**Hand-over after the visit to the city fire brigade**

They need an electric firefighting quadcopter drone for flats above the reach of their ladders. It does one of two jobs per flight, each a payload of 40 kg:
- carry two 20 kg dry-powder canisters and drop them on command, or
- lift 30 m of filled hose and spray forward at 10 bar.

**Given interfaces.** Canister: 180 mm across, 730 long, tail fins reaching 132 from its axis. It hangs by one 8 mm cross bar, 110 above its axis, between tapered cheeks 30 across. Supply hose: Storz 32 coupling.

**Targets**
- 12 minutes' hover with full payload.
- Take-off mass under 150 kg, their licence limit.
- Takes off from a clear circle of 3.5 m.
- Travels in a van with an opening 1.25 m wide and 1.2 m high. Payload off, and some dismantling is accepted.
- If one motor stops, it still lands under control.
- Canister fastenings stand 2.5 g, the hose fastening 2 g, and the aircraft a level touchdown at 3 g.
- No canister may fall because power is lost.
- Gloved hands change the batteries within two minutes, without tools.
- It can't start while someone is loading it.
- The pilot sees ahead and straight down.
- Rain and its own spray, air from -10 to 45 °C, skin up to 65 °C near a fire.

**Business.** About 40 a year. Mid-priced: the brigade pays for lift and reliability, not for looks.

**Maker.** A small aircraft builder with its own assembly hall and machine shop. Local suppliers do castings, laminates, sheet work, mouldings, printing, welding, extrusions, coatings and circuit boards.

# The design

## What the loads ask
I budget 126 kg at take-off: 36 kg of batteries, 40 kg of payload and 50 kg of aircraft. Landing parts are sized at the 150 kg limit: 150 × 9.81 × 3 / 4 = 1.1 kN per leg. A canister pulls 20 × 9.81 × 2.5 = 490 N, the hose 40 × 9.81 × 2 = 785 N.

## Four arms, how many rotors?
| Option | Span | Result |
|---|---|---|
| Four single rotors, 1.39 m | 3.5 m | Less power than coaxial pairs, but one stopped motor means a crash |
| Eight rotors side by side, 1.08 m | about 4.05 m | Too wide |
| **Eight in coaxial pairs, 1.08 m** | 2.98 m | Chosen |

Each pair hovers at 309 N. Ideal power is 309^1.5 / √(2 × 1.2 × 0.92) = 3.65 kW. Four pairs, at 0.68 rotor and 0.87 drive efficiency, take about 25 kW.

At 2,700 rpm each motor gives 25,000 / 8 × 0.87 / 283 = 9.6 N·m, against 12 rated. Full speed, 3,600 rpm, gives (3,600 / 2,700)² = 1.78 times the thrust and needs 17.1 N·m, against 18 peak. Each propeller sits directly on its outer-rotor motor, so there is no gearbox. Two 6902 bearings carry the shaft.

The motors are canted 4° about the arm, with the hand changing from arm to arm. On two arms cant and drag add up to about 0.13 N·m of yaw per newton. On the other two they cancel. Total yaw authority is therefore only that of upright rotors.

## Energy that lifts out
Four packs of 51.8 V and 36 Ah hold 7.5 kWh. Twelve minutes at 25 kW use 5.0 kWh. Should the aircraft come out at 142 kg, they use 6.0 kWh, and packs of 30 Ah, with 6.2 kWh, would leave no reserve. Each pack gives 121 A, or 145 A at 142 kg, against 200 rated; its plug is rated 160. Its 112 cells of 4.5 Ah and 70 g weigh 7.8 kg, which leaves 1.2 kg for the rest of its 9 kg.

Packs under the hood would mean opening the shell at each change, so they stand in two open cages outside it. Ribs and a tapered rim guide them in. One quarter-turn latch holds both packs of a cage, and a spring plunger locks it.

## Arms that come off
Assembled, the rotors cover 2.43 m square. A folding arm would flex six 16 mm² motor leads at every fold. Instead the outer arm plugs in: a 50 mm spigot enters a sleeve 90 mm deep, and a six-pole plug mates on the way. Two M6 screws draw out the play. A key pin admits an arm only the right way up and only in its own sockets.

Full thrust, rounded up to 1.8 × 309, is 556 N per arm. The spar is a 60 × 3 tube:
- at the outer clamp, 556 × 0.671 = 373 N·m / 7,290 mm³ = 51 MPa;
- at the cable slot, the weakest section, 259 N·m gives about 59 MPa;
- in the spigot, 114 N·m / 4,175 mm³ = 27 MPa.

Three clamps hold each spar between two 3 mm decks. The shell carries no flight load. ASA grows more than aluminium: 72 × 10⁻⁶ × 732 × 45 K = 2.4 mm, so its ends slide on foam into a gap of 2.5 mm. Near a fire, though, the skin warms before the spar and may grow by 95 × 10⁻⁶ × 732 × 45 K = 3.1 mm, so the gap must be widened.

## Letting go of 20 kg
A solenoid catch must slide under full load. I use a hook whose two rollers stand plumb under its pin, so the load doesn't turn it. With the servo's crank and link exactly in line, only friction in the servo's gears would keep them there. Shut, the crank therefore stands 5° past that line and the link lies on a 5 mm pin across the rack, where a push from the hook only seats it harder, even without power. Vibration could still lift it, so a spring must hold it down; its force, and an anchor that lets the crank turn through 125°, have to be worked out. This spring, the hose coupling's cap and sensor, the gap at the shell's ends and the weight must all be put right before release. The model still lacks these changes.

In hover, with friction of 0.15 at roller and hook pins, release starts with 196 × 0.15 × (42 × 2.5 / 6.5 + 4) / 17.3 = 34 N at the link. That is at most 34 × 11 mm = 0.37 N·m, against 2.3 rated. The hook pin sees 490 × 35 / 4 / 50.3 = 85 MPa, against about 200 for stainless steel.

A falling fin passes the foot and the skid's boot by about 20 mm. A tilted aircraft would let it drift toward them: at 3° the upper fins, 405 mm above the foot's lower edge, could drift 405 × tan 3° = 21 mm and touch. Release is therefore allowed only within 2°, where the drift is 405 × tan 2° = 14 mm; in wind that leaves fewer chances to drop. Both canisters go together to keep balance.

## Hose pull and jet push
The hose hangs from a central manifold on an 8 mm bridge. Four hangers take it to the lower deck beside the inner clamps. The bridge's side arms see 200 N × 83 mm / 277 mm³ = 60 MPa, against 240 for 6061-T6.

Without losses each 7 mm jet passes about 1.7 L/s at 45 m/s and pushes back 77 N. Two jets make the aircraft lean about 7°. If one blocks, 77 × 0.304 = 23 N·m of yaw remains to be held. A change of 23 / (4 × 0.13) = 44 N on each of the four rotors that steer yaw does it.

## Legs, skids and outriggers
Four leaning legs of 30 × 3 tube join two skids. A leg bends with 1.1 kN × (85 + 80) × 15 / 39,900 = 68 MPa, against about 110 for welded 6061. The skids stand on rubber boots 60 mm inside the feet. Whatever the leg carries of that offset relieves it, down to 43 MPa; boots 92 mm beyond the feet could raise it to 106 MPa. A skid sees 1.1 kN × 60 / 1,022 = 65 MPa in unwelded tube, which yields at 240. Its tips, 30 mm thick, stay 5 mm off the ground. Outriggers with welded knees carry cages and racks. Crush tubes support the walls where bolts cross the outriggers, rails and cross bars.

## Materials at forty a year
Carbon laminate would be lighter, but each thread and dowel would need a bonded insert. Aluminium takes them directly and can be welded.

| Pieces | Material | Process and what it asks |
|---|---|---|
| Spars, frame, skids | 6061-T6 tube | Sawn; closed frame tubes vented for welding |
| Clamps, saddles, feet, manifold | 6061-T6 | Milled from plain blocks |
| Sleeves, outer arms, pod cores, motor bases, bells | 6061-T6 | Turned, then milled |
| Decks, cage floors and walls, rack plates | 6061-T6 | Laser-cut flat |
| Hose guard, camera yoke | 5052-H32 | Laser-cut, bent |
| Shells, canopy | ASA | Formed from 3 mm sheet; sides lean about 3° |
| Pod fairings, nose bezel | Resin | Printed, painted; no mould |
| Motor shafts | 42CrMo4 | Turned, ground |
| Hooks, rollers, links | 304, hardened 420, bronze | Laser-cut or turned |
| Busbars | Tinned copper | Laser-cut |

Bought: propellers, motor kits, controllers, packs, servos, camera, valve, avionics, bearings and plugs.

## Leads, sight and arming
Pack leads enter through slit sealing grommets and end on two covered busbars. Speed controllers sit in the air on the arms' flanks. The power board takes separate auxiliary leads from the packs, so avionics and hooks work with the drives dead.

The camera tilts from 30° up to 90° down. With its mass 5 mm off the axis it needs 0.03 N·m, against 0.2 rated. Its gel mounts give √(12,000 / 0.75) / 2π = 20 Hz, well under the rotors' 45 Hz.

The drives go live only with the key on and a second command from the remote. Canisters are hung with the key off. Should it be on, the power board refuses to arm while a hook or a pack plug is open, and then until the key is turned off and on again. Once armed, it stays so in flight.

## Building and servicing
1. Bond sleeves and saddles to the spars, clamp them between the decks, and fit the electrics.
2. Close the shells, bolt on the welded landing frame, then add controllers and skids.
3. Build the motors on the bench, screw them whole to the pods, and plug in the outer arms.
4. Add spray gear, camera, cages and racks; then canopy, propellers and packs.

Four screws free the canopy. To change a motor, the outer arm is unplugged and the motor's leads are taken out of its plug. With propeller and bell cap off, four screws then free the motor.

## Check against the brief
| Target | Verdict |
|---|---|
| Canister and hose interfaces | Met: a 32 mm gap takes the 30 mm cheeks, 9 mm slots the 8 mm bar, and the valve has a Storz 32 inlet |
| 40 kg payload | Met by calculation: full thrust is 1.78 times the weight, or 1.58 times at 142 kg |
| 12 min hover | To be tested; 67% of charge at 126 kg, 80% at 142 kg |
| Under 150 kg | To be weighed; budget 126 kg, estimate 142 kg |
| 3.5 m circle | Met, 2.98 m |
| Van opening | Met, 1.10 m wide and 1.05 m high, outer arms off |
| One motor stopped | To be tested; near its peak torque the lone rotor gives about 275 N of the 309, or of 348 at 142 kg, so the arms beside it must lift more; how long its motor bears that has to be worked out |
| Canister 2.5 g, hose 2 g | Hook pin and bridge pass by calculation; whole paths to be tested |
| 3 g level landing | To be tested; skids and legs pass by calculation, the legs with 68 MPa at most |
| Held without power | Missed; the crank rests past the line on its stop, but until a spring holds it there, vibration could move it |
| Pack change | No tools; time to be tested |
| No start while loading | Missed for the hose: with the key on, nothing tells the power board that the coupling is open, so the crew must see to it that the key is off. The coupling needs a cap when no hose is on, and a sensor that shares the valve's lead, as the junction box is full; how it tells a locked coupling from an open one has to be worked out. Hooks and pack plugs are covered |
| Views | Met, the camera tilts from 30° up to 90° down |
| Spray at 10 bar | To be tested for leaks and pressure loss; valve rated 16 bar, nozzle hoses 40. The loss must be calculated first: 1.7 L/s runs through the 10 mm bores at 22 m/s, a speed head of 2.3 bar, so they may need widening |
| Rain, heat and cold | To be tested, once the gap at the shell's ends is widened |
| Mid price | Not costed |

**Weak spots**
- Aluminium may bring the aircraft to an estimated 142 kg. Hover then takes about 30 kW, and 12 minutes use 30 × 0.2 / 7.5 = 80% of the charge. Thrust falls to 1.58 times the weight. Pieces must be lightened toward 126 kg, if need be in carbon at a higher price; which ones, and by how much, has to be worked out.
- A landing on one skid doubles the load on its legs. They see 2 × 1.1 kN × (85 + 80 − 60) × 15 / 39,900 = 87 MPa if the feet pass the skid's bending on to them, but 136 MPa, past the welds' yield, if the skid keeps all of it. How the two share it has to be worked out, and the cross bars too.
- As the lug rolls off, it may drive the servo with an estimated 3.9 N·m, above its rating. Whether the gears stand this at every drop has to be worked out; if not, a stronger servo must go in.
- Release depends on level flight, and even the 2° limit may have to be tightened after drop tests. The brigade must be asked in what wind it drops; a wider limit needs the racks farther out.
- The clamp halves never close on each other, so their bolt torque must be found by test.

design.py (build123d, millimetres) builds the pieces and their assembly, and ends with product, the parts list, where each made piece names the folder of its shop programs. Part 1 of 4:

FILE: design.py
"""Firefighting drone: four arms, eight rotors in coaxial pairs, four packs, two dropped canisters and two hose nozzles. The nose points to -y."""
import functools
import math
from bisect import bisect
from itertools import accumulate

from build123d import *


SIN45 = math.sqrt(0.5)
CLEAR = {3: 3.4, 4: 4.5, 5: 5.5, 6: 6.6, 8: 9, 10: 11}  # ISO 273 clearance holes
SUNK_HEAD = 6.72  # ISO 10642 M3

# Layout
ARM_Z = 760
ARM_ANGLES = (-45, 45, 135, 225)
ROTOR_R = 950
CANT = 4  # upper and lower motors lean apart about the arm, the other way on the next arm
PROP_TURNS = ((8.5, 8.5), (0, 0), (0.5, -4.5), (2, 0.5))

# Skin
SHELL_END = 732.5
ARM_TIP_R, ARM_ROOT_W, ARM_ROOT_UP, ARM_ROOT_DOWN, ARM_FULL = 36, 100, 145, 72, 2.8
BODY_W, BODY_UP, BODY_NOSE, BODY_TAIL, BODY_Y, NOSE_FULL = 157, 278, 286, 230, -38, 2.4
BODY_DOWN = 100
SKIN_DRAFT, SKIN_BLEND = 0.05, 3.1
RIBS = (0, 30, 60, 90, 120, 150, 180, 210, 240, 275, 310, 350, 395, 445, 500, 555, 615, 675, SHELL_END)
RIB_FAN = (60, 400)
UPPER_WALL, LOWER_WALL = 2.3, 2.5  # what is left of sheet 3 thick
BOND_LINE = 0.15  # between the halves
SEAM_STRIP, SEAM_STRIP_TO = (25, 1.5), 425  # laps the seam between the halves from inside
BELLY_POST_AT, BELLY_POST_D, BELLY_POST_GAP = (54, -38), 14, 0.15  # two posts tie the belly to the lower deck
CANOPY_ROWS = ((-345, 40), (-272, 100), (-224, 122), (-155, 127), (-100, 114), (-18, 92), (45, 72), (100, 40), (120, 0))  # y, half width
CANOPY_GAP, CANOPY_SQUEEZE, SEAL_FROM_Z = 1, (0.3, 0.7), 25  # each side of the seam; a foam strip fills it
LEDGE_FROM, LEDGE_TO, LEDGE_W, LEDGE_T, LEDGE_SCREWS = 0.15, 0.4, 34, 9, (0.18, 0.37)  # shares of the seam's length
LEDGE_BOX, LEDGE_BOX_AT = (76, 232, 120), (99, -80, 192)
BEZEL_Z, BEZEL_W, BEZEL_H, BEZEL_R, BEZEL_PROUD = 62, 90, 108, 30, 6
PILOT_CAMERA_AT, PILOT_CAMERA_D, RADAR_AT, RADAR, NOSE_POCKET, NOSE_WIRE = 28, 20, -16, (56, 34), 4, 6
LEAD_Z, LEAD_YS, LEAD_HOLE = 95, (-35, 55), 25
LEAD_WAYS = ((5.2, -2.5, 9), (-5.2, -2.5, 9), (0, 7, 5))  # place and diameter of a pack's plus, minus and auxiliary lead in their grommet
BELLY_HOLE_Y = -45
NOTCH_W, NOTCH_R = 64, 11

# Centre frame
DECK_T, DECK_W, DECK_L, DECK_ARM = 3, 254, 344, 284
DECK_WINDOW_X, DECK_WINDOW = 90, (44, 76)
CLAMP_AT, CLAMP_W, CLAMP_H, CLAMP_T, CLAMP_SPLIT = (112, 242, 270), 92, 38, 18, 0.5
CLAMP_BOLTS, CLAMP_FEET = 76, 52
DOWEL_D, DOWEL_L, DOWEL_HOLE, BED_DOWEL_IN = 5, 10, 5.1, 7
SPAR_BOND, DECK_HOLE_AT, DECK_HOLE = 0.05, 177, 48
SPAR_D, SPAR_WALL, SPAR_FROM, SPAR_BORE, SPAR_BORE_L = 60, 3, 92, 56, 64
SPAR_SLOT, LINER_T, LINER_LIP = (44, 28, 8), 1, 2  # length, width, corner; a rubber edging lines each slot that leads pass

# Speed controllers on the flanks of the arms
ESC_AT, ESC_L, ESC_T, ESC_H, ESC_IN, ESC_LOW, ESC_GAP = 506, 132, 30, 70, 31, 1, 2.5
ESC_SQUEEZE = (0.1, 0.9)  # of the dark foam border, at the shell and at the controller
SADDLE_PITCH, SADDLE_T, SADDLE_LOW, SADDLE_TOP, ESC_SCREW_Z, ESC_SINK = 70, 16, 14, 36, 30, 4

# Arm joint, measured from the shell's end
SLEEVE_IN, SLEEVE_STEP, RING_T, SLEEVE_OUT = -110, -48, 5, 13
RING_D, SLEEVE_SEAT_D, FAIRING_SEAT_D, SPIGOT_D, SPIGOT_L = 73, 63, 66.8, 50, 90
GROWTH, SHELL_FOAM = 2.5, (6, 3)  # the shell rides on foam, and slides on it as it warms
LOCK_AT, LOCK_HOLE, LOCK_SPOT, LOCK_SINK, NUT_BAR = (-14, -38), 16, 12, 0.8, (16, 8, 44)  # two screws draw the spigot against the sleeve's bore
KEY_AT, KEY_ANGLES, KEY_TIP_R, SOCKET_PIN_AT = -56, (180, 90), 22.7, -95  # the key stands on top for one hand of cant, at the side for the other
CONTACT_D, CONTACT_L, CONTACT_GRID, ARM_PLUG_L, PLUG_SCREW_AT, PLUG_SCREW_SINK = 8, 14, (14, 12.5), 25, -64, 0.3
SEAL_AT, SEAL_W, SEAL_D = 1, 2.5, 53.2  # for an O-ring 50 x 2, which keeps grit out of the fit
TUBE_D, TUBE_BORE, PHASE_SLOT, PHASE_SLOT_AT, POD_PIN = 55, 45, (22, 30, 6), -62, (6, 75)

# Pod
POD_A, POD_B, POD_H, POD_WALL, NECK_D, NECK_BLEND = 68, 45, 60, 2.5, 68, 18
CORE_D, CORE_BORE, CORE_FLANGE_D, CORE_FLANGE_AT, SEAT_Z, POD_SCREW_Z = 72, 62, 82, 46, 68, 53
MOTOR_PCD = 72  # four M5
POD_WINDOW, POD_WINDOW_AT = (27, 11), -58.5  # for the phase leads
POD_HOLE_D, POD_HOLE_GRID = 4, (48, 74)  # four small holes round the neck

# Motor, measured from its seat
MOTOR_D, BASE_D, BASE_UNDER, BASE_TOP = 152, 148, -2, 4
VENTS, VENT_IN, VENT_OUT, VENT_RIB = 12, 54, 69, 5
STATOR_ID, STATOR_OD, STATOR_Z, STATOR_H, SLOTS, MAGNETS = 94, 136, 16, 28, 36, 42
CARRIER_ID, HUB_D, HUB_TOP, HUB_BORE, HUB_FILLET, DRAIN_R, DRAIN_D = 86, 36, 50, 24.5, 4, 25, 5
PHASE_D, PHASE_PITCH, LEAD_OUT_R, LEAD_BLOCK = 7.5, 8, 59.5, (24, 9.5)  # three leads of 16 mm2 leave through a vent
BEARING_BORE, BEARING_RACE, BEARING_D, BEARING_W, BEARING_LOW = 15, 19.2, 28, 7, 2  # ball bearings 6902-2RS, with C3 clearance because both rings are pressed
RING_ID, RING_Z, BELL_Z, BELL_UNDER, BELL_TOP, BELL_BOSS_D, PROP_SEAT = 145, 6, 56, 60, 64.5, 48, 68
VANES, VANE_W, FAN_IN, FAN_H, BELL_CAP_D, BELL_CAP_T = 16, 5, 52, 5, 150, 1.5  # the slots at the bell's rim draw air through the winding
ACCESS_D, BELL_CAP_PITCH = 20, 84  # under the cap a key reaches the motor's screws
FLANGE_D, FLANGE_Z, SHOULDER_D, PILOT_D, PILOT_TOP, PILOT_HOLE, DRIVE_PCD = 40, 52, 18.5, 14, 92, 19, 30
SHAFT_END, RETAINER_D, RETAINER_T = 2.5, 19, 3
PROP_HUB_D, PROP_HUB_H, HUB_PLATE_D, HUB_PLATE_T = 50, 26, 32, 4
BLADE = ((14, 20, 20, 0, 22), (50, 20, 19, 7, 18), (85, 21, 24, 13, 14), (125, 26, 53, 17, 11), (160, 29, 61, 16, 9), (220, 32, 50, 13, 8), (300, 34, 35, 10, 6.5),
         (390, 32, 24, 8, 5), (470, 27, 15, 6.5, 3.5), (520, 19, 12, 6, 2.5), (542, 7, 7, 6, 1.5))  # radius, chord ahead, chord behind, pitch angle, thickness
BLADE_RISE = (3, -7)  # of the upper and the lower propeller's tips

# Landing frame
LEG_TOP, LEG_FOOT = Vector(208, 228, 711), Vector(338, 350, 42)
LEG_W, BAR_W, BAR_Z = 30, 25, 478
BAR_WALL, HEAVY_WALL = 2, 3  # legs, cross bars, outriggers and skids take the landing
LEG_PLATE_FROM, LEG_PLATE_TO, LEG_PLATE_W, LEG_PLATE_T = 228, 338, 80, 8
OUTRIGGER_END, RAIL_XS = 491, (285, 430)
CRUSH_D, CRUSH_CHAMFER, CRUSH_HOLE = 12, 1.5, 12.2  # welded in and dressed flush wherever a bolt crosses a tube
WELD_VENT = 3  # each tube that is welded shut vents and drains downward, a leg through its foot
GUSSET = (150, 95)
KNEE, KNEE_T, KNEE_IN = (130, 70), 4, 8  # on the root of each outrigger
SKID_Z, SKID_D, SKID_HALF = 20, 25, 508
FOOT_W, FOOT_L, FOOT_UNDER = 40, 50, 16
TIP_D, TIP_L, TIP_SPIGOT = 30, 36, 22
BOOT_Y, BOOT_L, COLLAR_Y, COLLAR_L, COLLAR_D = 290, 64, 205, 24, 32  # the boots stand inside the feet, which relieves the legs

# Packs and cages
PACK_X, PACK_Y, PACK_L, PACK_W, PACK_H, PACK_CAP, PACK_ROOM = 359, 79, 182, 114, 372, 72, 2
PLATE_T, PAD_T, CAGE_H, CAGE_POST, CAGE_BRACE, CAGE_EAR = 3, 3, 283.5, 24, 22, 153
RIM_T, RIM_W, RIM_INNER, RIM_CORNER = 15, 18, 10, 16
RIM_LEAD_IN, RIM_LEAD_ANGLE = 5, 30  # round the pockets
GUIDE_X, GUIDE_T, GUIDE_STRAIGHT, GUIDE_H = 51, 4, 28, 64  # two ribs steer the packs' feet to their places
LATCH_X, LATCH_L, LATCH_W, LATCH_T, LATCH_WASHER, LATCH_TURN = 80, 64, 16, 6, 1.6, 90
PLUNGER_R, PLUNGER_D, PLUNGER_HOLE, PLUNGER_LIFT, STOP_L = 32, 5, 5.2, 6, 20  # the latch's knob locks it shut and open
PACK_SLOT, PACK_SLOT_PITCH, PACK_SEAM = (38, 14), 48, (2, 56)
SOCKET_Z, SOCKET_D, SOCKET_PROUD, PLUG_D, PLUG_IN, PLUG = 338, 32, 10, 24, 14, (24, 34, 42)
POST_X, POST_D, POST_H, POST_LEAD_Z, POST_LEAD_D, ANTENNA_H = -4, 28, 164, 58, 8, 60
RECEIVER, RECEIVER_Z, RECEIVER_SCREWS = (30, 76, 24), 190, 90
SWITCH_BOX, SWITCH_Z, SWITCH_SCREWS = (40, 50, 40), 70, 64  # the arming key, on the outside of the left cage

# Release racks and canisters
RACK_X, RACK_GAP, RACK_BOTTOM, RACK_STEP, RACK_SCREW_DOWN = 472, 32, 424, 255, 17
RACK_SLOTS, RACK_SLOT_L, RACK_SLOT_ROWS = (-198, 80, 198), 92, ((468, 16), (438, 12))
CANISTER_Z, CANISTER_R, LUG_Z, LUG_D = 316, 90, 426, 8
CHEEK_IN, CHEEK_OUT, CHEEK_TIP, CHEEK_W, CHEEK_HORN = 10.5, 15, 11.5, 16, 14  # the plates centre the lug by its tapered cheeks
FIN_FROM, FIN_TO, FIN_R, FIN_FEET, NOSE_CAP = 125, 398, 132, (165, 285), -245
TAIL_FROM, TAIL_NECK, TAIL_R = 300, 350, 45
THROAT_W, THROAT_BOTTOM, LUG_PLAY, LUG_LIFT = 50, 412, 0.5, 1.5  # a slot in each plate lets the lug go only downward
HOOK_Z, HOOK_T, HOOK_BACK, HOOK_ARM, HOOK_ARM_ANGLE, HOOK_PIN_D = 464, 6, 22, 20, 30, 8
ROLLER_D, ROLLER_T, ROLLER_PIN_D, ROLLER_PLAY = 13, 3.5, 5, 0.1  # the lug lies on two rollers
SERVO_Y, CRANK_R, CRANK_PAST, CRANK_TURN, LINK_W, LINK_T = -75, 11, 5, 125, 9, 2  # shut, the crank stands past its line with the link
CRANK_STOP_AT, CRANK_STOP_L = 10, 40  # there the link lies on a pin across the rack
SENSOR_R, SENSOR_ANGLE, SENSOR_GAP, FLAG_L, FLAG_W, FLAG_LAP = 32, -15, 0.7, 37, 8, 2  # the hook's flag covers the sensor only while the rollers are under the lug
SERVO_WINDOW, SERVO_HOLES, SERVO_OFFSET = (41, 20.5), (49.5, 10), 10.1  # standard servo case
BRACE_Y, BRACE_T, BRACE_ANGLE, BRACE_SCREW_Z, SWAY_PAD, SWAY_SQUEEZE = 140, 10, 35, 450, (24, 6), 1.8

# Camera
CAMERA_Y, CAMERA_Z, CAMERA, GIMBAL_MOTOR = -328, 432, (84, 74, 74), (42, 16)
YOKE_IN, YOKE_W, BUFFER, BUFFER_GRID, CAMERA_PLATE_T = 58, 56, 15, (64, 36), 5

# Spray gear
GUARD_W, GUARD_L, GUARD_TOP, GUARD_T, GUARD_R = 216, 260, 600, 2, 3
GUARD_H = 205  # 225 would strike the brake's ram
HANGER_GRID, HANGER_D, BRIDGE_W, BRIDGE_T = (150, 220), 12, 26, 8
MANIFOLD, MANIFOLD_SCREWS = (70, 50, 50), (50, 34)
FINDER_AT, FINDER_SCREWS = (-40, -180), 56  # on the guard's rear flap
JUNCTION, JUNCTION_AT, JUNCTION_SCREWS = (44, 120, 24), -100, 134  # inside its front flap
NOZZLE_X, NOZZLE_Z, HOLDER, HOLDER_BACK, HOLDER_SCREWS = 304, 430, (35, 85, 55), 25, 18
PIPE_D, PIPE_BORE, PIPE_L, PIPE_IN, PIPE_TIP, NUT_D, NUT_T, JET_D, JET_L, JET_BORE = 18, 10, 110, 14, 13, 45, 14, 24, 32, 7
WHIP_X = 212
CLIP, CLIP_WAY, CLIP_RACK_Y, CLIP_CAMERA_X = (16, 16, 9), (9, 6), -105, -128

# Electrics on the upper deck
BUS_X, BUS_Y, BUS_W, BUS_T, BUS_PITCH, BUS_LUGS, BUS_POSTS = 20, 22, 20, 6, 18, 8, (20, 55)
BUS_WINDOW, BUS_COVER, BUS_COVER_LIFT = (70, 130), (100, 180, 2), 80
BOARD_Y, BOARD, BOARD_HOLES, BOARD_LIFT = -122, (130, 96, 1.6), (120, 86), 10
PLUGS = {"pack 1": (46, 40), "pack 2": (26, 40), "pack 3": (-46, 40), "pack 4": (-26, 40), "payload": (0, 40), "controller A": (44, -40), "controller B": (24, -40), "radio": (-26, -40)}
TRAY_Y, TRAY, TRAY_GRID, TRAY_LIFT = -136, (170, 86, 3), (146, 48), 40
UNIT, UNIT_X, UNIT_SCREWS = (50, 60, 22), 30, 74

# Sizes that follow from these
DECK_LOW, DECK_TOP = ARM_Z - CLAMP_H - DECK_T, ARM_Z + CLAMP_H + DECK_T
LEG = LEG_TOP - LEG_FOOT
SIDE_LEAN = math.atan2(-LEG.X, LEG.Z)
FORE_LEAN = math.atan2(-LEG.Y, math.hypot(LEG.X, LEG.Z))
CORNER = LEG_FOOT + LEG * ((BAR_Z - LEG_FOOT.Z) / LEG.Z)
BAR_TOP, BAR_UNDER = BAR_Z + BAR_W / 2, BAR_Z - BAR_W / 2
CROSS_HALF = CORNER.X - LEG_W / 2 / math.cos(SIDE_LEAN)
SIDE_HALF = CORNER.Y - LEG_W / 2 / math.cos(FORE_LEAN)
OUTRIGGER_FROM = CORNER.X + LEG_W / 2 / math.cos(SIDE_LEAN)
RAIL_HALF = CORNER.Y - BAR_W / 2
CAGE_L, CAGE_W = PACK_L + 2 * PACK_ROOM, 2 * (PACK_Y + PACK_ROOM) + PACK_W
RIM_TOP = PLATE_T + CAGE_H + RIM_T
POD_AT = ROTOR_R - SHELL_END
SPAR_TO = SHELL_END + SLEEVE_STEP
BUS_SPAN = (BUS_LUGS + 1) * BUS_PITCH
LATCH_STOP = -(LATCH_W + DOWEL_D) / 2
ROLLER_DROP = HOOK_Z - LUG_Z + (LUG_D + ROLLER_D) / 2
HOOK_PIN = (HOOK_ARM * math.sin(math.radians(HOOK_ARM_ANGLE)), -HOOK_ARM * math.cos(math.radians(HOOK_ARM_ANGLE)))
SENSOR_AT = (SENSOR_R * math.cos(math.radians(SENSOR_ANGLE)), HOOK_Z + SENSOR_R * math.sin(math.radians(SENSOR_ANGLE)))
SERVO_Z = HOOK_Z + HOOK_PIN[1]
CRANK_PIN = (CRANK_R * math.cos(math.radians(CRANK_PAST)), -CRANK_R * math.sin(math.radians(CRANK_PAST)))
LINK_REACH = HOOK_PIN[0] - SERVO_Y - CRANK_PIN[0]
LINK_L, LINK_RISE = math.hypot(LINK_REACH, CRANK_PIN[1]), math.degrees(math.atan2(-CRANK_PIN[1], LINK_REACH))
YOKE_TOP = BAR_TOP + CAMERA_PLATE_T + BUFFER + PLATE_T
UP = (Align.CENTER, Align.CENTER, Align.MIN)
DOWN = (Align.CENTER, Align.CENTER, Align.MAX)


def polar(r, angle):
    return r * math.cos(math.radians(angle)), r * math.sin(math.radians(angle))


def grid(pitch_x, pitch_y):
    return [(x * pitch_x / 2, y * pitch_y / 2) for x in (1, -1) for y in (-1, 1)]


def half_section(*points):
    """The outline of a turned piece, from (diameter, z)."""
    with BuildSketch(Plane.XZ) as outline:
        with BuildLine():
            Polyline(*[(d / 2, z) for d, z in points], close=True)
        make_face()
    return outline.sketch


# ---------------------------------------------------------------- the skin
# Shell and canopy are cut from one skin: an egg-shaped body and two crossed, tapering beams that blend into it. Its origin is the middle of the parting plane.

def fullness(x, y, z):
    """Over 1 inside the skin, 1 on it."""
    total = 0
    for along, across in (((x + y) * SIN45, (x - y) * SIN45), ((x - y) * SIN45, (x + y) * SIN45)):
        t = max(1 - abs(along) / SHELL_END, 0)
        square = 1 - (1 - min(3 * t, 1)) ** 2
        n = 2 + (ARM_FULL - 2) * square
        wide = max(ARM_TIP_R + (ARM_ROOT_W - ARM_TIP_R) * t * t - SKIN_DRAFT * square * abs(z), 1)
        high = ARM_TIP_R + ((ARM_ROOT_UP if z > 0 else ARM_ROOT_DOWN) - ARM_TIP_R) * t
        total += math.exp(SKIN_BLEND * (1 - (abs(across / wide) ** n + abs(z / high) ** n) ** (1 / n)))
    lean, aft = SKIN_DRAFT * abs(z), y - BODY_Y
    length = (aft / (BODY_TAIL - lean)) ** 2 if aft > 0 else (-aft / (BODY_NOSE - lean)) ** NOSE_FULL
    egg = (x / (BODY_W - lean)) ** 2 + (z / (BODY_UP if z > 0 else BODY_DOWN)) ** 2 + length
    return total + math.exp(SKIN_BLEND * (1 - math.sqrt(egg)))


def skin_point(start, way):
    """Where a line from inside leaves the skin."""
    near, far = 0, 2 * BODY_NOSE
    for _ in range(40):
        mid = (near + far) / 2
        near, far = (mid, far) if fullness(*(s + mid * w for s, w in zip(start, way))) > 1 else (near, mid)
    return Vector(*(s + near * w for s, w in zip(start, way)))


def skin_normal(point):
    x, y, z = point
    return Vector(*(fullness(x - a, y - b, z - c) - fullness(x + a, y + b, z + c) for a, b, c in ((0.001, 0, 0), (0, 0.001, 0), (0, 0, 0.001 * bool(z))))).normalized()


def skin_seat(start, way):
    """A place on the skin, its z pointing out."""
    point = skin_point(start, way)
    normal = skin_normal(point)
    return Location(Plane(point, x_dir=Vector(0, 0, 1).cross(normal) if normal.Z > -0.9 else Vector(0, 1, 0).cross(normal), z_dir=normal))


@functools.cache
def rib(r, arm, side, up):
    """Thirteen evenly spaced points from an arm's ridge at radius r down to the parting. The ribs fan out from the body's middle planes until they stand square to the arm."""
    t = min(max((r - RIB_FAN[0]) / (RIB_FAN[1] - RIB_FAN[0]), 0), 1)
    heading = math.radians(arm + side * (45 + 45 * t * t * (3 - 2 * t)))
    foot = (*polar(r, arm), 0)
    at = lambda k: skin_point(foot, (math.cos(heading) * math.sin(k * math.pi / 48), math.sin(heading) * math.sin(k * math.pi / 48), up * round(math.cos(k * math.pi / 48), 12)))
    fine = [at(k) for k in range(25)]
    run = [0, *accumulate((b - a).length for a, b in zip(fine, fine[1:]))]
    spots = [(bisect(run, s := run[-1] * k / 12) - 1, s) for k in range(1, 12)]
    return [fine[0], *(at(i + (s - run[i]) / (run[i + 1] - run[i])) for i, s in spots), fine[-1]]


def rib_edge(r, arm, side, up, inset):
    points, ahead = rib(r, arm, side, up), Vector(*polar(1, arm))
    if inset:
        points = [p - skin_normal(p) * inset for p in points]
    if inset and r == SHELL_END:  # the room runs past the open end
        points = [p + ahead * (SHELL_END + 1 - p.dot(ahead)) for p in points]
    return Edge.make_spline(points, parameters=list(range(13)))


@functools.cache
def skin(up, inset=0):
    """The solid between the parting and the upper (1) or lower (-1) skin, or the room inset from it."""
    faces = []
    for arm in (-45, 45):
        quarter = Shell.make_loft([Wire([rib_edge(r, arm, side, up, inset) for side in (-1, 1)]) for r in RIBS]).faces()
        end = [rib_edge(SHELL_END, arm, side, up, inset) for side in (-1, 1)]
        quarter.append(Face(Wire([*end, Edge.make_line(end[0] @ 1, end[1] @ 1)])))
        faces += [*quarter, *(face.mirror(Plane.YZ) for face in quarter)]
    rim = [edge for edge in Shell(faces).edges() if all(abs((edge @ t).Z) < 0.001 for t in (0, 0.3, 0.5, 1))]
    return Solid(Shell([*faces, Face(Wire(rim))])).fix()


@functools.cache
def canopy_line(inset=0):
    """The teardrop seam between canopy and shell, seen from above."""
    right = [(x - inset * bool(x), y - inset * (x < 80 and y > 0)) for y, x in CANOPY_ROWS]
    with BuildSketch() as teardrop:
        with BuildLine():
            seam = Spline(*right, *[(-x, y) for x, y in right[-2::-1]])
            Line(seam @ 1, seam @ 0)
        make_face()
    return teardrop.sketch


def controller_notches():
    with BuildSketch() as notches:
        with PolarLocations(ESC_AT, 4, ARM_ANGLES[0]):
            with GridLocations(0, 2 * (ESC_IN - ESC_GAP) + NOTCH_W, 1, 2):
                RectangleRounded(ESC_L + 2 * ESC_GAP, NOTCH_W, NOTCH_R)
    return notches.sketch


def leg_windows():
    with BuildSketch() as windows:
        with PolarLocations((LEG_PLATE_FROM + LEG_PLATE_TO) / 2, 4, ARM_ANGLES[0]):
            RectangleRounded(LEG_PLATE_TO - LEG_PLATE_FROM + 8, LEG_PLATE_W + 8, NOTCH_R + 3)
    return windows.sketch


def lead_seats():
    """Where the four packs' leads enter the shell's flanks."""
    return [skin_seat((0, y, LEAD_Z), (side, 0, 0)) for side in (1, -1) for y in LEAD_YS]


def belly_seat():
    return skin_seat((0, BELLY_HOLE_Y, 0), (0, 0, -1))


def belly_post_seat(side):
    """The place on the belly whose normal meets a post's axis on the inside of the wall."""
    x, y = side * BELLY_POST_AT[0], BELLY_POST_AT[1]
    lean = skin_normal(skin_point((x, y, 0), (0, 0, -1))) * (LOWER_WALL + BELLY_POST_GAP)
    return skin_seat((x + lean.X, y + lean.Y, 0), (0, 0, -1))


def lock_holes():
    return [polar(SHELL_END + at, angle) for angle in ARM_ANGLES for at in LOCK_AT]


def nose_seat():
    return skin_seat((0, 0, BEZEL_Z), (0, -1, 0))


def seam_seat(share, inward, side=1):
    """A place on the skin beside the canopy's seam."""
    seam = max(canopy_line().edges(), key=lambda edge: edge.length)
    share = share if (seam @ share).X > 0 else 1 - share
    point, ahead = skin_point(seam @ share, (0, 0, 1)), seam % share
    normal = skin_normal(point)
    across = normal.cross(ahead).normalized()
    start = point + across * (inward if across.X < 0 else -inward) - normal * 20
    return skin_seat((side * start.X, start.Y, start.Z), (side * normal.X, normal.Y, normal.Z))


def canopy_screw_seats():
    return [seam_seat(share, LEDGE_W / 4, side) for side in (1, -1) for share in LEDGE_SCREWS]


def make_upper_shell():
    with BuildPart() as shell:
        add(skin(1))
        add(skin(1, UPPER_WALL), mode=Mode.SUBTRACT)
        Box(2 * SHELL_END, 2 * SHELL_END, BOND_LINE, mode=Mode.SUBTRACT)
        extrude(canopy_line(-CANOPY_GAP), amount=2 * BODY_UP, both=True, mode=Mode.SUBTRACT)
        extrude(controller_notches(), amount=BODY_UP, both=True, mode=Mode.SUBTRACT)
        with Locations(*lead_seats()):
            Cylinder(LEAD_HOLE / 2, 14, mode=Mode.SUBTRACT)
    return shell.part


def make_lower_shell():
    with BuildPart() as shell:
        add(skin(-1))
        add(skin(-1, LOWER_WALL), mode=Mode.SUBTRACT)
        Box(2 * SHELL_END, 2 * SHELL_END, BOND_LINE, mode=Mode.SUBTRACT)
        extrude(leg_windows(), amount=2 * BODY_DOWN, both=True, mode=Mode.SUBTRACT)
        with Locations(*grid(*HANGER_GRID)):
            Cylinder(HANGER_D / 2 + 2, 2 * BODY_DOWN, align=DOWN, mode=Mode.SUBTRACT)
        with Locations(*lock_holes()):
            Cylinder(LOCK_HOLE / 2, BODY_DOWN, align=DOWN, mode=Mode.SUBTRACT)
        with Locations(belly_post_seat(1), belly_post_seat(-1)):
            Cylinder(CLEAR[5] / 2, 14, mode=Mode.SUBTRACT)
        with Locations(belly_seat()):
            Cylinder(LEAD_HOLE / 2, 14, mode=Mode.SUBTRACT)
    return shell.part


def seam_strip(between):
    """Bonded inside the lower half and standing proud of it: it lines the upper half up and carries the bond. between: the heading of the waist that it runs round."""
    width, thick = SEAM_STRIP
    stations = [SEAM_STRIP_TO * k / 25 for k in range(1, 26)]
    sections = []
    for r, side in [*((r, 1) for r in stations[::-1]), (0, 1), *((r, -1) for r in stations)]:
        foot = Vector(*polar(r, between - 45 * side))
        way = (rib(r, between - 45 * side, side, 1)[-1] - foot).normalized()
        points = [skin_point(foot + Vector(0, 0, z), way) for z in (-width / 2, 0, width / 2)]
        a, b, c = [point - way * ((LOWER_WALL + thick) / way.dot(skin_normal(point))) for point in points]
        out = way * (LOWER_WALL + thick)
        sections.append(Wire([Edge.make_three_point_arc(a, b, c), Edge.make_line(c, c + out), Edge.make_three_point_arc(c + out, b + out, a + out), Edge.make_line(a + out, a)]))
    band = Solid.make_loft(sections)
    with BuildPart() as strip:
        add(band & skin(1, UPPER_WALL + 0.05))
        add(band & skin(-1, LOWER_WALL + 0.1))
    return strip.part


def make_right_seam_strip():
    return seam_strip(0)


def make_left_seam_strip():
    return seam_strip(180)


def make_front_seam_strip():
    return seam_strip(-90)


def make_rear_seam_strip():
    return seam_strip(90)


def belly_post_end():
    """A post's length on its axis, and the slope of its lower end."""
    seat = belly_post_seat(1) * Pos(0, 0, -LOWER_WALL - BELLY_POST_GAP)
    return DECK_LOW - ARM_Z - seat.position.Z, math.acos(-seat.z_axis.direction.Z)


def make_belly_post():
    """It hangs from z = 0; its lower end faces down and toward +x."""
    length, slope = belly_post_end()
    end = Plane((0, 0, -length), z_dir=(math.sin(slope), 0, -math.cos(slope)))
    with BuildPart() as post:
        Cylinder(BELLY_POST_D / 2, length + BELLY_POST_D, align=DOWN)
        split(bisect_by=end, keep=Keep.BOTTOM)
        with Locations((0, 0, 0), Location(end)):
            Hole(2.5, 12)
    return post.part


def controller_seal(side):
    """Foam, stuck in a notch of the second arm and pressed by the controller."""
    grow, press = ESC_SQUEEZE[0], ESC_GAP + ESC_SQUEEZE[1]
    with BuildPart() as seal:
        with BuildSketch(Plane.XY.offset(ESC_LOW)):
            with Locations(Rot(0, 0, ARM_ANGLES[1]) * Pos(ESC_AT, side * (ESC_IN - ESC_GAP + NOTCH_W / 2))):
                for out, mode in ((grow, Mode.ADD), (-press, Mode.SUBTRACT)):
                    RectangleRounded(ESC_L + 2 * (ESC_GAP + out), NOTCH_W + 2 * out, NOTCH_R + out, mode=mode)
        extrude(amount=2 * ESC_H)
        add(skin(1), mode=Mode.INTERSECT)
        add(skin(1, UPPER_WALL), mode=Mode.SUBTRACT)
    return seal.part


def make_left_controller_seal():
    return controller_seal(1)


def make_right_controller_seal():
    return controller_seal(-1)


def make_canopy():
    with BuildPart() as canopy:
        add(skin(1))
        add(skin(1, UPPER_WALL), mode=Mode.SUBTRACT)
        extrude(canopy_line(CANOPY_GAP), amount=2 * BODY_UP, both=True, mode=Mode.INTERSECT)
        Box(2 * SHELL_END, 2 * SHELL_END, 2 * CANOPY_GAP, mode=Mode.SUBTRACT)
        with Locations(*canopy_screw_seats()):
            Cylinder(CLEAR[4] / 2, 12, mode=Mode.SUBTRACT)
        with Locations(*[nose_seat() * Pos(0, at) for at in (PILOT_CAMERA_AT, RADAR_AT)]):
            Cylinder(NOSE_WIRE / 2, 20, mode=Mode.SUBTRACT)
    return canopy.part


def make_canopy_seal():
    """Stuck to the canopy's upright edge and pressed by the shell's."""
    seam = max(canopy_line().edges(), key=lambda edge: edge.length)
    plan = [share for share in (k / 4000 for k in range(4001)) if fullness(*(seam @ share + Vector(0, 0, SEAL_FROM_Z))) > 1]
    sections = []
    for k in range(41):
        share = plan[0] + (plan[-1] - plan[0]) * (1 - math.cos(math.pi * k / 40)) / 2
        point, across = skin_point(seam @ share, (0, 0, 1)), (seam % share).cross(Vector(0, 0, 1))
        normal = skin_normal(point)
        down = across * normal.dot(across) - normal
        deep = down * (UPPER_WALL / -down.dot(normal))
        outward = (across + deep * (across.dot(normal) / UPPER_WALL)) * math.copysign(1, across.dot(normal))
        gap = CANOPY_GAP * max(abs(across.X), abs(across.Y) * (point.Y > 0))
        inner, outer = point - outward * (gap + CANOPY_SQUEEZE[0]), point + outward * (gap + CANOPY_SQUEEZE[1])
        sections.append(Wire.make_polygon([inner, outer, outer + deep, inner + deep]))
    with BuildPart() as seal:
        add(Solid.make_loft(sections))
    return seal.part


def make_ledge(side):
    """Bonded under the seam: the canopy lies on it and is screwed to it"""
    sections = []
    for k in range(8):
        seats = [seam_seat(LEDGE_FROM + (LEDGE_TO - LEDGE_FROM) * k / 7, across * LEDGE_W / 2, side) for across in (-1, 0, 1)]
        a, b, c = [seat.position for seat in seats]
        down = seats[1].z_axis.direction * -(UPPER_WALL + LEDGE_T)
        square = Plane(a, x_dir=c - a, z_dir=(c - a).cross(down))
        b -= square.z_dir * (b - a).dot(square.z_dir)
        sections.append(Wire([Edge.make_three_point_arc(a, b, c), Edge.make_line(c, c + down), Edge.make_line(c + down, a + down), Edge.make_line(a + down, a)]))
    with BuildPart() as ledge:
        add(Solid.make_loft(sections))
        add(skin(1, UPPER_WALL + 0.05), mode=Mode.INTERSECT)
        with Locations((side * LEDGE_BOX_AT[0], *LEDGE_BOX_AT[1:])):  # blunts its corners
            Box(*LEDGE_BOX, mode=Mode.INTERSECT)
        with Locations(*[seam_seat(share, LEDGE_W / 4, side) for share in LEDGE_SCREWS]):
            Cylinder(2.5, 4 * LEDGE_T, mode=Mode.SUBTRACT)  # for heat-set inserts M4
    return ledge.part


def make_right_ledge():
    return make_ledge(1)


def make_left_ledge():
    return make_ledge(-1)


def make_nose_bezel():
    with BuildPart() as bezel:
        with BuildSketch(Plane.XY.offset(BEZEL_PROUD)):
            RectangleRounded(BEZEL_W, BEZEL_H, BEZEL_R)
        extrude(amount=-BEZEL_R)
        fillet(bezel.edges().group_by(Axis.Z)[-1], 3)
        add(nose_seat().inverse() * skin(1), mode=Mode.SUBTRACT)
        with Locations((0, PILOT_CAMERA_AT, BEZEL_PROUD)):
            CounterBoreHole(NOSE_WIRE / 2, PILOT_CAMERA_D / 2 + 0.15, NOSE_POCKET)
        with Locations((0, RADAR_AT, BEZEL_PROUD)):
            Box(RADAR[0] + 0.3, RADAR[1] + 0.3, NOSE_POCKET, align=DOWN, mode=Mode.SUBTRACT)
            Hole(NOSE_WIRE / 2)
    return bezel.part


# ---------------------------------------------------------------- centre frame and arms

def deck_outline():
    with BuildSketch() as deck:
        Rectangle(DECK_W, DECK_L)
        with PolarLocations(DECK_ARM / 2, 4, ARM_ANGLES[0]):
            Rectangle(DECK_ARM, CLAMP_W + 2)
        fillet(deck.vertices(), 6)
        with PolarLocations(DECK_HOLE_AT, 4, ARM_ANGLES[0]):
            Circle(DECK_HOLE / 2, mode=Mode.SUBTRACT)
        with GridLocations(2 * DECK_WINDOW_X, 0, 2, 1):
            RectangleRounded(*DECK_WINDOW, 12, mode=Mode.SUBTRACT)
    return deck.sketch


def clamp_screws(pitch):
    return [(Rot(0, 0, angle) * Pos(r, side * pitch / 2)).position for angle in ARM_ANGLES for r in CLAMP_AT for side in (1, -1)]


def make_lower_deck():
    with BuildPart() as deck:
        extrude(deck_outline(), amount=DECK_T)
        with Locations(*clamp_screws(CLAMP_FEET), *grid(*HANGER_GRID)):
            Hole(CLEAR[6] / 2)
        with Locations(*[(side * BELLY_POST_AT[0], BELLY_POST_AT[1]) for side in (1, -1)]):
            Hole(CLEAR[5] / 2)
        with PolarLocations(CLAMP_AT[0], 4, ARM_ANGLES[0]), Locations((0, 0), (CLAMP_AT[2] - CLAMP_AT[0], 0)):
            Hole(DOWEL_HOLE / 2)
        with BuildSketch():
            RectangleRounded(80, 150, 20)
            with Locations((0, 128), (0, -128)):
                Circle(32)
        extrude(amount=DECK_T, mode=Mode.SUBTRACT)
    return deck.part


def make_upper_deck():
    with BuildPart() as deck:
        extrude(deck_outline(), amount=DECK_T)
        with Locations(*clamp_screws(CLAMP_BOLTS), *[(x, BUS_Y + y) for x, y in grid(2 * BUS_X, BUS_SPAN)]):
            Hole(CLEAR[6] / 2)
        with Locations(*[(0, BUS_Y + end * BUS_SPAN / 2) for end in (1, -1)]):
            Hole(CLEAR[4] / 2)
        with Locations((0, BOARD_Y)):
            with Locations(*grid(*BOARD_HOLES)):
                Hole(CLEAR[3] / 2)
            Hole(30)
        with Locations((0, TRAY_Y)):
            with Locations(*grid(*TRAY_GRID)):
                Hole(CLEAR[4] / 2)
        with BuildSketch():
            with Locations((0, BUS_Y)):
                RectangleRounded(*BUS_WINDOW, 20)
        extrude(amount=DECK_T, mode=Mode.SUBTRACT)
    return deck.part


def clamp_blank():
    with BuildPart() as clamp:
        with BuildSketch():
            with Locations((0, (CLAMP_H + CLAMP_SPLIT) / 2)):
                Rectangle(CLAMP_W, CLAMP_H - CLAMP_SPLIT)
            Circle(SPAR_D / 2 + SPAR_BOND, mode=Mode.SUBTRACT)
        extrude(amount=CLAMP_T / 2, both=True)
    return clamp.part


def make_clamp_cap():
    with BuildPart() as cap:
        add(clamp_blank())
        with Locations(Plane.ZX.offset(CLAMP_H)):
            with GridLocations(0, CLAMP_BOLTS, 1, 2):
                Hole(CLEAR[6] / 2)
            Hole(DOWEL_D / 2)
    return cap.part


def make_clamp_bed():
    with BuildPart() as bed:
        add(clamp_blank())
        with Locations(Plane.XZ.offset(-CLAMP_SPLIT)):
            with GridLocations(CLAMP_BOLTS, 0, 2, 1):
                Hole(3, 19)
        with Locations(Plane.ZX.offset(CLAMP_H)):
            with GridLocations(0, CLAMP_FEET, 1, 2):
                Hole(3, 14)
            Hole(DOWEL_D / 2)
    return bed.part


SADDLES_AT = (ESC_AT + SADDLE_PITCH / 2, ESC_AT - SADDLE_PITCH / 2)
SPAR_DOWELS = (CLAMP_AT[0], *SADDLES_AT, SHELL_END + SOCKET_PIN_AT, SHELL_END + KEY_AT)


def make_spar():
    with BuildPart() as spar:
        with BuildSketch(Plane.YZ.offset(SPAR_FROM)):
            Circle(SPAR_D / 2)
            Circle(SPAR_D / 2 - SPAR_WALL, mode=Mode.SUBTRACT)
        extrude(amount=SPAR_TO - SPAR_FROM)
        with Locations(Plane.YZ.offset(SPAR_TO)):
            Hole(SPAR_BORE / 2, SPAR_BORE_L)
        with BuildSketch():
            with Locations((ESC_AT, 0)):
                RectangleRounded(*SPAR_SLOT)
            with Locations(*[(r, 0) for r in SPAR_DOWELS]):
                Circle(DOWEL_HOLE / 2)
        extrude(amount=SPAR_D, mode=Mode.SUBTRACT)
        with Locations(Pos(SHELL_END + KEY_AT, 0, 0) * Rot(-90, 0, 0)):
            Cylinder(DOWEL_HOLE / 2, SPAR_D, align=UP, mode=Mode.SUBTRACT)
    return spar.part


def slot_liner(slot, outside, bore):
    """Rubber edging in a slot in the top of a tube that lies along x."""
    length, width, corner = slot

    def band(out, inward):
        with BuildSketch() as rim:
            RectangleRounded(length + 2 * out, width + 2 * out, corner + out)
            RectangleRounded(length - 2 * inward, width - 2 * inward, corner - inward, mode=Mode.SUBTRACT)
        return rim.sketch

    with BuildPart() as wall:
        extrude(band(2 * LINER_LIP, 0), amount=outside)
        Cylinder(outside / 2, 2 * length, rotation=(0, 90, 0), mode=Mode.INTERSECT)
        Cylinder(bore / 2, 2 * length, rotation=(0, 90, 0), mode=Mode.SUBTRACT)
    with BuildPart() as liner:
        extrude(band(LINER_LIP, LINER_T), amount=outside)
        Cylinder(outside / 2 + LINER_T, 2 * length, rotation=(0, 90, 0), mode=Mode.INTERSECT)
        Cylinder(bore / 2 - LINER_T, 2 * length, rotation=(0, 90, 0), mode=Mode.SUBTRACT)
        add(wall.part, mode=Mode.SUBTRACT)
    return liner.part


def make_spar_liner():
    return slot_liner(SPAR_SLOT, SPAR_D, SPAR_D - 2 * SPAR_WALL)


def make_tube_liner():
    return slot_liner(PHASE_SLOT, TUBE_D, TUBE_BORE)


def saddle_blank():
    with BuildPart() as saddle:
        with BuildSketch():
            with Locations((0, (SADDLE_TOP + SADDLE_LOW) / 2)):
                Rectangle(2 * ESC_IN, SADDLE_TOP - SADDLE_LOW)
            Circle(SPAR_D / 2 + SPAR_BOND, mode=Mode.SUBTRACT)
        extrude(amount=SADDLE_T / 2, both=True)
    return saddle.part


def make_saddle():
    with BuildPart() as saddle:
        add(saddle_blank())
        with Locations(*[Pos(side * ESC_IN, ESC_SCREW_Z) * Rot(0, 90 * side, 0) for side in (1, -1)]):
            Hole(2, 12)
        with Locations(Plane.ZX.offset(SADDLE_TOP)):
            Hole(DOWEL_D / 2)
    return saddle.part


SLEEVE_D = SPAR_BORE - 0.15  # room for the bond
SPIGOT_FIT, POD_FIT, BORE_FIT = SPIGOT_D - 0.05, SPIGOT_D - 0.1, TUBE_BORE - 0.1
TUBE_FROM, TUBE_STEP, TUBE_TO = SLEEVE_OUT - SPIGOT_L, POD_AT - CORE_D / 2, POD_AT + CORE_D / 2 + 2
SLEEVE_DOWELS = ((SOCKET_PIN_AT, KEY_ANGLES[0]), *((KEY_AT, angle) for angle in KEY_ANGLES))


def radial(z, angle, r=0):
    """A place on a part of the arm joint, its z pointing away from the axis. Angle 0 is the underside."""
    return Pos(0, 0, z) * Rot(0, 0, angle) * Rot(0, 90, 0) * Pos(0, 0, r)


def make_sleeve():
    with BuildPart() as sleeve:
        revolve(half_section((SPIGOT_D, SLEEVE_IN), (SLEEVE_D - 1.6, SLEEVE_IN), (SLEEVE_D, SLEEVE_IN + 0.8), (SLEEVE_D, SLEEVE_STEP), (SLEEVE_SEAT_D, SLEEVE_STEP), (SLEEVE_SEAT_D, GROWTH), (RING_D, GROWTH),
                             (RING_D, RING_T), (FAIRING_SEAT_D, RING_T), (FAIRING_SEAT_D, SLEEVE_OUT - 0.8), (FAIRING_SEAT_D - 1.6, SLEEVE_OUT), (SPIGOT_D + 1.6, SLEEVE_OUT), (SPIGOT_D, SLEEVE_OUT - 0.8)), Axis.Z)
        with Locations((0, 0, SEAL_AT)):
            Cylinder(SEAL_D / 2, SEAL_W, align=UP, mode=Mode.SUBTRACT)
        with Locations(*[radial(at, 0, SLEEVE_SEAT_D / 2) for at in LOCK_AT]):
            CounterBoreHole(CLEAR[6] / 2, LOCK_SPOT / 2, LOCK_SINK, SLEEVE_SEAT_D / 2)
        with Locations(*[radial(at, angle) for at, angle in SLEEVE_DOWELS]):
            Cylinder(DOWEL_D / 2, RING_D, align=UP, mode=Mode.SUBTRACT)
    return sleeve.part


def keyway():
    """Seen from outside, x toward the spigot's end and the key at the origin."""
    run, half = KEY_AT - TUBE_FROM, DOWEL_HOLE / 2
    with BuildSketch() as slot:
        Polygon((-1, -half), (run - 4, -half), (run + 8, -half - 4), (run + 8, half + 4), (run - 4, half), (-1, half), align=None)
        with Locations((-1, 0)):
            Circle(half)
    return slot.sketch


def arm_tube(key_angle):
    with BuildPart() as tube:
        revolve(half_section((TUBE_BORE, TUBE_FROM), (SPIGOT_FIT - 2, TUBE_FROM), (SPIGOT_FIT, TUBE_FROM + 2.5), (SPIGOT_FIT, SLEEVE_OUT), (TUBE_D, SLEEVE_OUT), (TUBE_D, TUBE_STEP),
                             (POD_FIT, TUBE_STEP), (POD_FIT, TUBE_TO - 0.8), (POD_FIT - 1.6, TUBE_TO), (TUBE_BORE, TUBE_TO)), Axis.Z)
        with Locations(*[radial(at, 0) for at in LOCK_AT]):
            Cylinder(CLEAR[6] / 2, TUBE_D, align=UP, mode=Mode.SUBTRACT)
        with Locations(radial(PLUG_SCREW_AT, -90, SPIGOT_D / 2 - PLUG_SCREW_SINK)):
            CounterSinkHole(CLEAR[3] / 2, SUNK_HEAD / 2, TUBE_D / 2, 90)
        with Locations(Pos(0, 0, POD_AT) * Rot(90, 0, 0)):
            Cylinder(POD_PIN[0] / 2, RING_D, mode=Mode.SUBTRACT)
        extrude(radial(KEY_AT, key_angle) * keyway(), amount=TUBE_D, mode=Mode.SUBTRACT)
        with BuildSketch(Plane(radial(POD_AT + PHASE_SLOT_AT, 0))):
            RectangleRounded(*PHASE_SLOT)
        extrude(amount=TUBE_D, both=True, mode=Mode.SUBTRACT)
    return tube.part


def make_arm_tube_a():
    return arm_tube(KEY_ANGLES[0])


def make_arm_tube_b():
    return arm_tube(KEY_ANGLES[1])


def make_nut_bar():
    """Bonded in the spigot while both lock screws hold it."""
    width, height, length = NUT_BAR
    with BuildPart() as bar:
        with BuildSketch():
            Circle(BORE_FIT / 2)
            with Locations((BORE_FIT / 2, 0)):
                Rectangle(2 * height, width, mode=Mode.INTERSECT)
        extrude(amount=length / 2, both=True)
        with Locations(*[radial(at - sum(LOCK_AT) / 2, 0) for at in LOCK_AT]):
            Cylinder(3, TUBE_D, align=UP, mode=Mode.SUBTRACT)
    return bar.part


def motor_seat(up, hand=1):
    """A motor's place on its pod."""
    return Pos(0, 0, up * SEAT_Z) * Rot(up * hand * CANT + 90 * (1 - up), 0, 0)


def make_pod_core():
    """Turned over about the arm, it gives the cant of the other hand."""
    with BuildPart() as core:
        Cylinder(CORE_D / 2, 2 * CORE_FLANGE_AT)
        with Locations(Pos(0, 0, CORE_FLANGE_AT), Pos(0, 0, -CORE_FLANGE_AT) * Rot(180, 0, 0)):
            Cylinder(CORE_FLANGE_D / 2, SEAT_Z + 4 - CORE_FLANGE_AT, align=UP)
        Hole(CORE_BORE / 2, 2 * SEAT_Z)
        with Locations(motor_seat(1), motor_seat(-1)):
            Box(MOTOR_D, MOTOR_D, 20, align=UP, mode=Mode.SUBTRACT)
            with PolarLocations(MOTOR_PCD / 2, 4, 45):
                Hole(2.5, 13)
        Cylinder(SPIGOT_D / 2, MOTOR_D, rotation=(0, 90, 0), mode=Mode.SUBTRACT)
        Cylinder(POD_PIN[0] / 2, MOTOR_D, rotation=(90, 0, 0), mode=Mode.SUBTRACT)
        with Locations(*[Pos(0, 0, z) * Rot(90, 0, 0) for z in (POD_SCREW_Z, -POD_SCREW_Z)]):
            Cylinder(1.5, MOTOR_D, mode=Mode.SUBTRACT)
    return core.part


def make_pod_fairing():
    neck = RING_T - POD_AT
    with BuildPart() as fairing:
        with BuildSketch():
            Ellipse(POD_A, POD_B)
        extrude(amount=POD_H, both=True)
        with Locations(Pos(neck, 0, 0) * Rot(0, 90, 0)):
            Cone(ARM_TIP_R, NECK_D / 2 - 1, -neck - 20, align=UP)
        fillet([edge for edge in fairing.edges() if edge.geom_type == GeomType.BSPLINE], NECK_BLEND)
        fillet(fairing.edges().filter_by(GeomType.ELLIPSE), 2)
        with BuildSketch():
            Ellipse(POD_A - POD_WALL, POD_B - POD_WALL)
        extrude(amount=POD_H - 3, both=True, mode=Mode.SUBTRACT)
        with Locations(*[(0, y, z) for y, z in grid(2 * POD_B - 6, 2 * POD_SCREW_Z)]):  # pads for the screws
            Box(14, 3, 10)
        Cylinder(CORE_FLANGE_D / 2 + 0.15, 3 * POD_H, mode=Mode.SUBTRACT)
        with Locations(Pos(neck, 0, 0) * Rot(0, 90, 0)):
            Cylinder(FAIRING_SEAT_D / 2 + 0.15, SLEEVE_OUT - RING_T + 1, align=UP, mode=Mode.SUBTRACT)
            Cone(ARM_TIP_R - POD_WALL - 0.1, NECK_D / 2 - 1 - POD_WALL, -neck - 20, align=UP, mode=Mode.SUBTRACT)
        with Locations(Plane.XZ):
            Cylinder(POD_PIN[0] / 2 + 1, MOTOR_D, mode=Mode.SUBTRACT)
            with GridLocations(0, 2 * POD_SCREW_Z, 1, 2):
                Cylinder(CLEAR[3] / 2, MOTOR_D, mode=Mode.SUBTRACT)
        with BuildSketch(Plane.XY.offset(POD_H - 4), Plane.XY.offset(-POD_H - 1)):
            with Locations((POD_WINDOW_AT, 0)):
                SlotOverall(*POD_WINDOW, rotation=90)
        extrude(amount=5, mode=Mode.SUBTRACT)
        with Locations(Plane.YZ.offset(-CORE_FLANGE_D / 2)):
            with Locations(*grid(*POD_HOLE_GRID)):
                Cylinder(POD_HOLE_D / 2, POD_A, align=DOWN, mode=Mode.SUBTRACT)
    return fairing.part


# ---------------------------------------------------------------- motors

STATOR_FIT, STATOR_TOP = STATOR_ID - 0.06, STATOR_Z + STATOR_H
BASE_PILOT, BEARING_SEAT = CORE_FLANGE_D + 0.5, BEARING_D - 0.02  # N7, with retaining compound for the heat


def wedge(count, inner, outer, web, corner):
    """One of a ring of windows, with webs of even width between them."""
    with BuildSketch() as window:
        Circle(outer)
        Circle(inner, mode=Mode.SUBTRACT)
        half = math.pi / count
        apex = web / 2 / math.sin(half)
        Polygon((apex, 0), (MOTOR_D, -(MOTOR_D - apex) * math.tan(half)), (MOTOR_D, (MOTOR_D - apex) * math.tan(half)), align=None, mode=Mode.INTERSECT)
        fillet(window.vertices(), corner)
    return window.sketch


def vent():
    return wedge(VENTS, VENT_IN, VENT_OUT, VENT_RIB, 3.5)


def fan_slot():
    return wedge(VANES, FAN_IN, MOTOR_D / 2 + 8, VANE_W, 5.5)

def make_motor_base():
    low = BEARING_LOW + BEARING_W
    with BuildPart() as base:
        revolve(half_section((BASE_D, BASE_UNDER), (BASE_D, BASE_TOP), (STATOR_ID + 6, BASE_TOP), (STATOR_ID + 6, STATOR_Z), (STATOR_FIT, STATOR_Z), (STATOR_FIT, STATOR_TOP - 0.6), (STATOR_FIT - 1.2, STATOR_TOP),
                             (CARRIER_ID, STATOR_TOP), (CARRIER_ID, BASE_TOP), (HUB_D, BASE_TOP), (HUB_D, HUB_TOP), (BEARING_D + 1, HUB_TOP), (BEARING_SEAT, HUB_TOP - 0.5), (BEARING_SEAT, HUB_TOP - BEARING_W), (HUB_BORE, HUB_TOP - BEARING_W),
                             (HUB_BORE, low), (BEARING_SEAT, low), (BEARING_SEAT, 0.5), (BEARING_D + 1, 0), (BASE_PILOT, 0), (BASE_PILOT, BASE_UNDER)), Axis.Z)
        fillet(base.edges().filter_by(GeomType.CIRCLE).filter_by_position(Axis.Z, BASE_TOP - 0.1, BASE_TOP + 0.1).sort_by(SortBy.RADIUS)[0], HUB_FILLET)  # the hub's root carries the propeller's moment
        with PolarLocations(MOTOR_PCD / 2, 4, 45):
            Hole(CLEAR[5] / 2, STATOR_Z)
        with Locations((-DRAIN_R, 0)):
            Cylinder(DRAIN_D / 2, STATOR_Z, mode=Mode.SUBTRACT)
        with Locations((0, 0, BASE_TOP)):
            with PolarLocations(MOTOR_PCD / 2, 4, 45):
                Hole(CLEAR[5] / 2)
        window = vent()
        with BuildSketch():
            with PolarLocations(0, VENTS):
                add(window)
        extrude(amount=BASE_TOP + 1, both=True, mode=Mode.SUBTRACT)
    return base.part


BELL_FIT, BELL_BORE, BELL_LIP = RING_ID - 0.1, RING_ID - 7, BELL_Z - 4


def make_bell():
    slot = fan_slot()
    with BuildPart() as bell:
        revolve(half_section((PILOT_D, BELL_UNDER + 0.5), (PILOT_D + 1, BELL_UNDER), (BELL_BORE, BELL_UNDER), (BELL_BORE, BELL_LIP), (BELL_FIT - 1, BELL_LIP), (BELL_FIT, BELL_LIP + 0.5), (BELL_FIT, BELL_Z), (MOTOR_D, BELL_Z),
                             (MOTOR_D, BELL_TOP - 1), (BELL_CAP_D, BELL_TOP), (BELL_BOSS_D, BELL_TOP), (BELL_BOSS_D, PROP_SEAT), (PILOT_D, PROP_SEAT)), Axis.Z)
        with Locations((0, 0, PROP_SEAT)):
            with PolarLocations(DRIVE_PCD / 2, 4, 45):
                Hole(CLEAR[4] / 2)
            with PolarLocations(MOTOR_PCD / 2, 4, 45):
                Hole(ACCESS_D / 2)
            with GridLocations(0, BELL_CAP_PITCH, 1, 2):
                Hole(1.5)
        with BuildSketch(Plane.XY.offset(BELL_TOP)):
            with PolarLocations(0, VANES):
                add(slot)
        extrude(amount=-FAN_H, mode=Mode.SUBTRACT)
    return bell.part


def make_bell_cap():
    """It roofs the fan; its two screws lie under the blades' roots."""
    with BuildPart() as disc:
        with BuildSketch():
            Circle(BELL_CAP_D / 2)
            Circle(BELL_BOSS_D / 2 + 0.1, mode=Mode.SUBTRACT)
            with GridLocations(0, BELL_CAP_PITCH, 1, 2):
                Circle(CLEAR[3] / 2, mode=Mode.SUBTRACT)
        extrude(amount=BELL_CAP_T)
    return disc.part


SHAFT_FIT, PILOT_FIT = BEARING_BORE + 0.006, PILOT_D - 0.04  # k5


def make_motor_shaft():
    with BuildPart() as shaft:
        revolve(half_section((0, SHAFT_END), (SHAFT_FIT - 1, SHAFT_END), (SHAFT_FIT, SHAFT_END + 0.5), (SHAFT_FIT, HUB_TOP), (SHOULDER_D, HUB_TOP), (SHOULDER_D, FLANGE_Z), (FLANGE_D, FLANGE_Z), (FLANGE_D, BELL_UNDER),
                             (PILOT_FIT, BELL_UNDER), (PILOT_FIT, PILOT_TOP - 0.8), (PILOT_FIT - 1.6, PILOT_TOP), (0, PILOT_TOP)), Axis.Z)
        with Locations((0, 0, PILOT_TOP)):
            Hole(4, PILOT_HOLE)
        with Locations((0, 0, SHAFT_END)):
            Cylinder(3, 15, align=UP, mode=Mode.SUBTRACT)
        with Locations((0, 0, FLANGE_Z)):
            with PolarLocations(DRIVE_PCD / 2, 4, 45):
                Cylinder(2, BELL_UNDER - FLANGE_Z, align=UP, mode=Mode.SUBTRACT)
    return shaft.part


SPACER_FROM, SPACER_TO = BEARING_LOW + BEARING_W, HUB_TOP - BEARING_W


def make_bearing_spacer():
    """Faced to match its base's shoulders within 0.02."""
    with BuildPart() as spacer:
        Cylinder(SHOULDER_D / 2, SPACER_TO - SPACER_FROM, align=UP)
        Hole(BEARING_BORE / 2 + 0.1)
    return spacer.part


def make_retainer():
    with BuildPart() as retainer:
        Cylinder(RETAINER_D / 2, RETAINER_T, align=UP)
        Hole(CLEAR[6] / 2)
    return retainer.part


def make_hub_plate():
    with BuildPart() as plate:
        Cylinder(HUB_PLATE_D / 2, HUB_PLATE_T, align=UP)
        chamfer(plate.edges().sort_by(Axis.Z)[-1], 1)
        Hole(CLEAR[8] / 2)
    return plate.part


# ---------------------------------------------------------------- landing frame

def square_tube(width, wall, start, end, cuts):
    """A tube along z; each cut is (mitre, bevel), the slopes of an end along x and y."""
    with BuildPart() as tube:
        with BuildSketch(Plane.XY.offset(start - width)):
            Rectangle(width, width)
            Rectangle(width - 2 * wall, width - 2 * wall, mode=Mode.SUBTRACT)
        extrude(amount=end - start + 2 * width)
        for z, (mitre, bevel), keep in zip((start, end), cuts, (Keep.TOP, Keep.BOTTOM)):
            split(bisect_by=Plane((0, 0, z), z_dir=(-math.tan(mitre), -math.tan(bevel), 1)), keep=keep)
    return tube.part


def leg_plane(fore):
    """A right-hand leg's own axes: fore is -1 in front and 1 behind."""
    return Plane((LEG_FOOT.X, fore * LEG_FOOT.Y, LEG_FOOT.Z), x_dir=(math.cos(SIDE_LEAN), 0, math.sin(SIDE_LEAN)), z_dir=(LEG.X, fore * LEG.Y, LEG.Z))


def leg_cut(fore):
    plane = leg_plane(fore)
    return math.atan(-plane.x_dir.Z / plane.z_dir.Z), math.atan(-plane.y_dir.Z / plane.z_dir.Z)


def make_leg_a():
    return square_tube(LEG_W, HEAVY_WALL, 0, LEG.length, [leg_cut(-1)] * 2)


def make_leg_b():
    return square_tube(LEG_W, HEAVY_WALL, 0, LEG.length, [leg_cut(1)] * 2)


def make_cross_bar():
    """Its x points up."""
    with BuildPart() as bar:
        add(square_tube(BAR_W, HEAVY_WALL, -CROSS_HALF, CROSS_HALF, [(SIDE_LEAN, 0), (-SIDE_LEAN, 0)]))
        with Locations(Pos(0, 0, WHIP_X) * Rot(0, 90, 0)):
            Cylinder(CRUSH_HOLE / 2, 2 * BAR_W, mode=Mode.SUBTRACT)
        with Locations(Rot(0, 90, 0)):
            Cylinder(WELD_VENT / 2, BAR_W, align=DOWN, mode=Mode.SUBTRACT)
    return bar.part


def side_bar_cuts():
    face = leg_plane(1).y_dir
    return [(end * math.atan(face.Z / face.Y), end * math.atan(face.X / face.Y)) for end in (1, -1)]


def make_side_bar():
    with BuildPart() as bar:
        add(square_tube(BAR_W, BAR_WALL, -SIDE_HALF, SIDE_HALF, side_bar_cuts()))
        with Locations(Rot(0, 90, 0)):
            Cylinder(WELD_VENT / 2, BAR_W, align=DOWN, mode=Mode.SUBTRACT)
    return bar.part


OUTRIGGER_HOLES = (RACK_X, NOZZLE_X - HOLDER_SCREWS / 2, NOZZLE_X + HOLDER_SCREWS / 2)
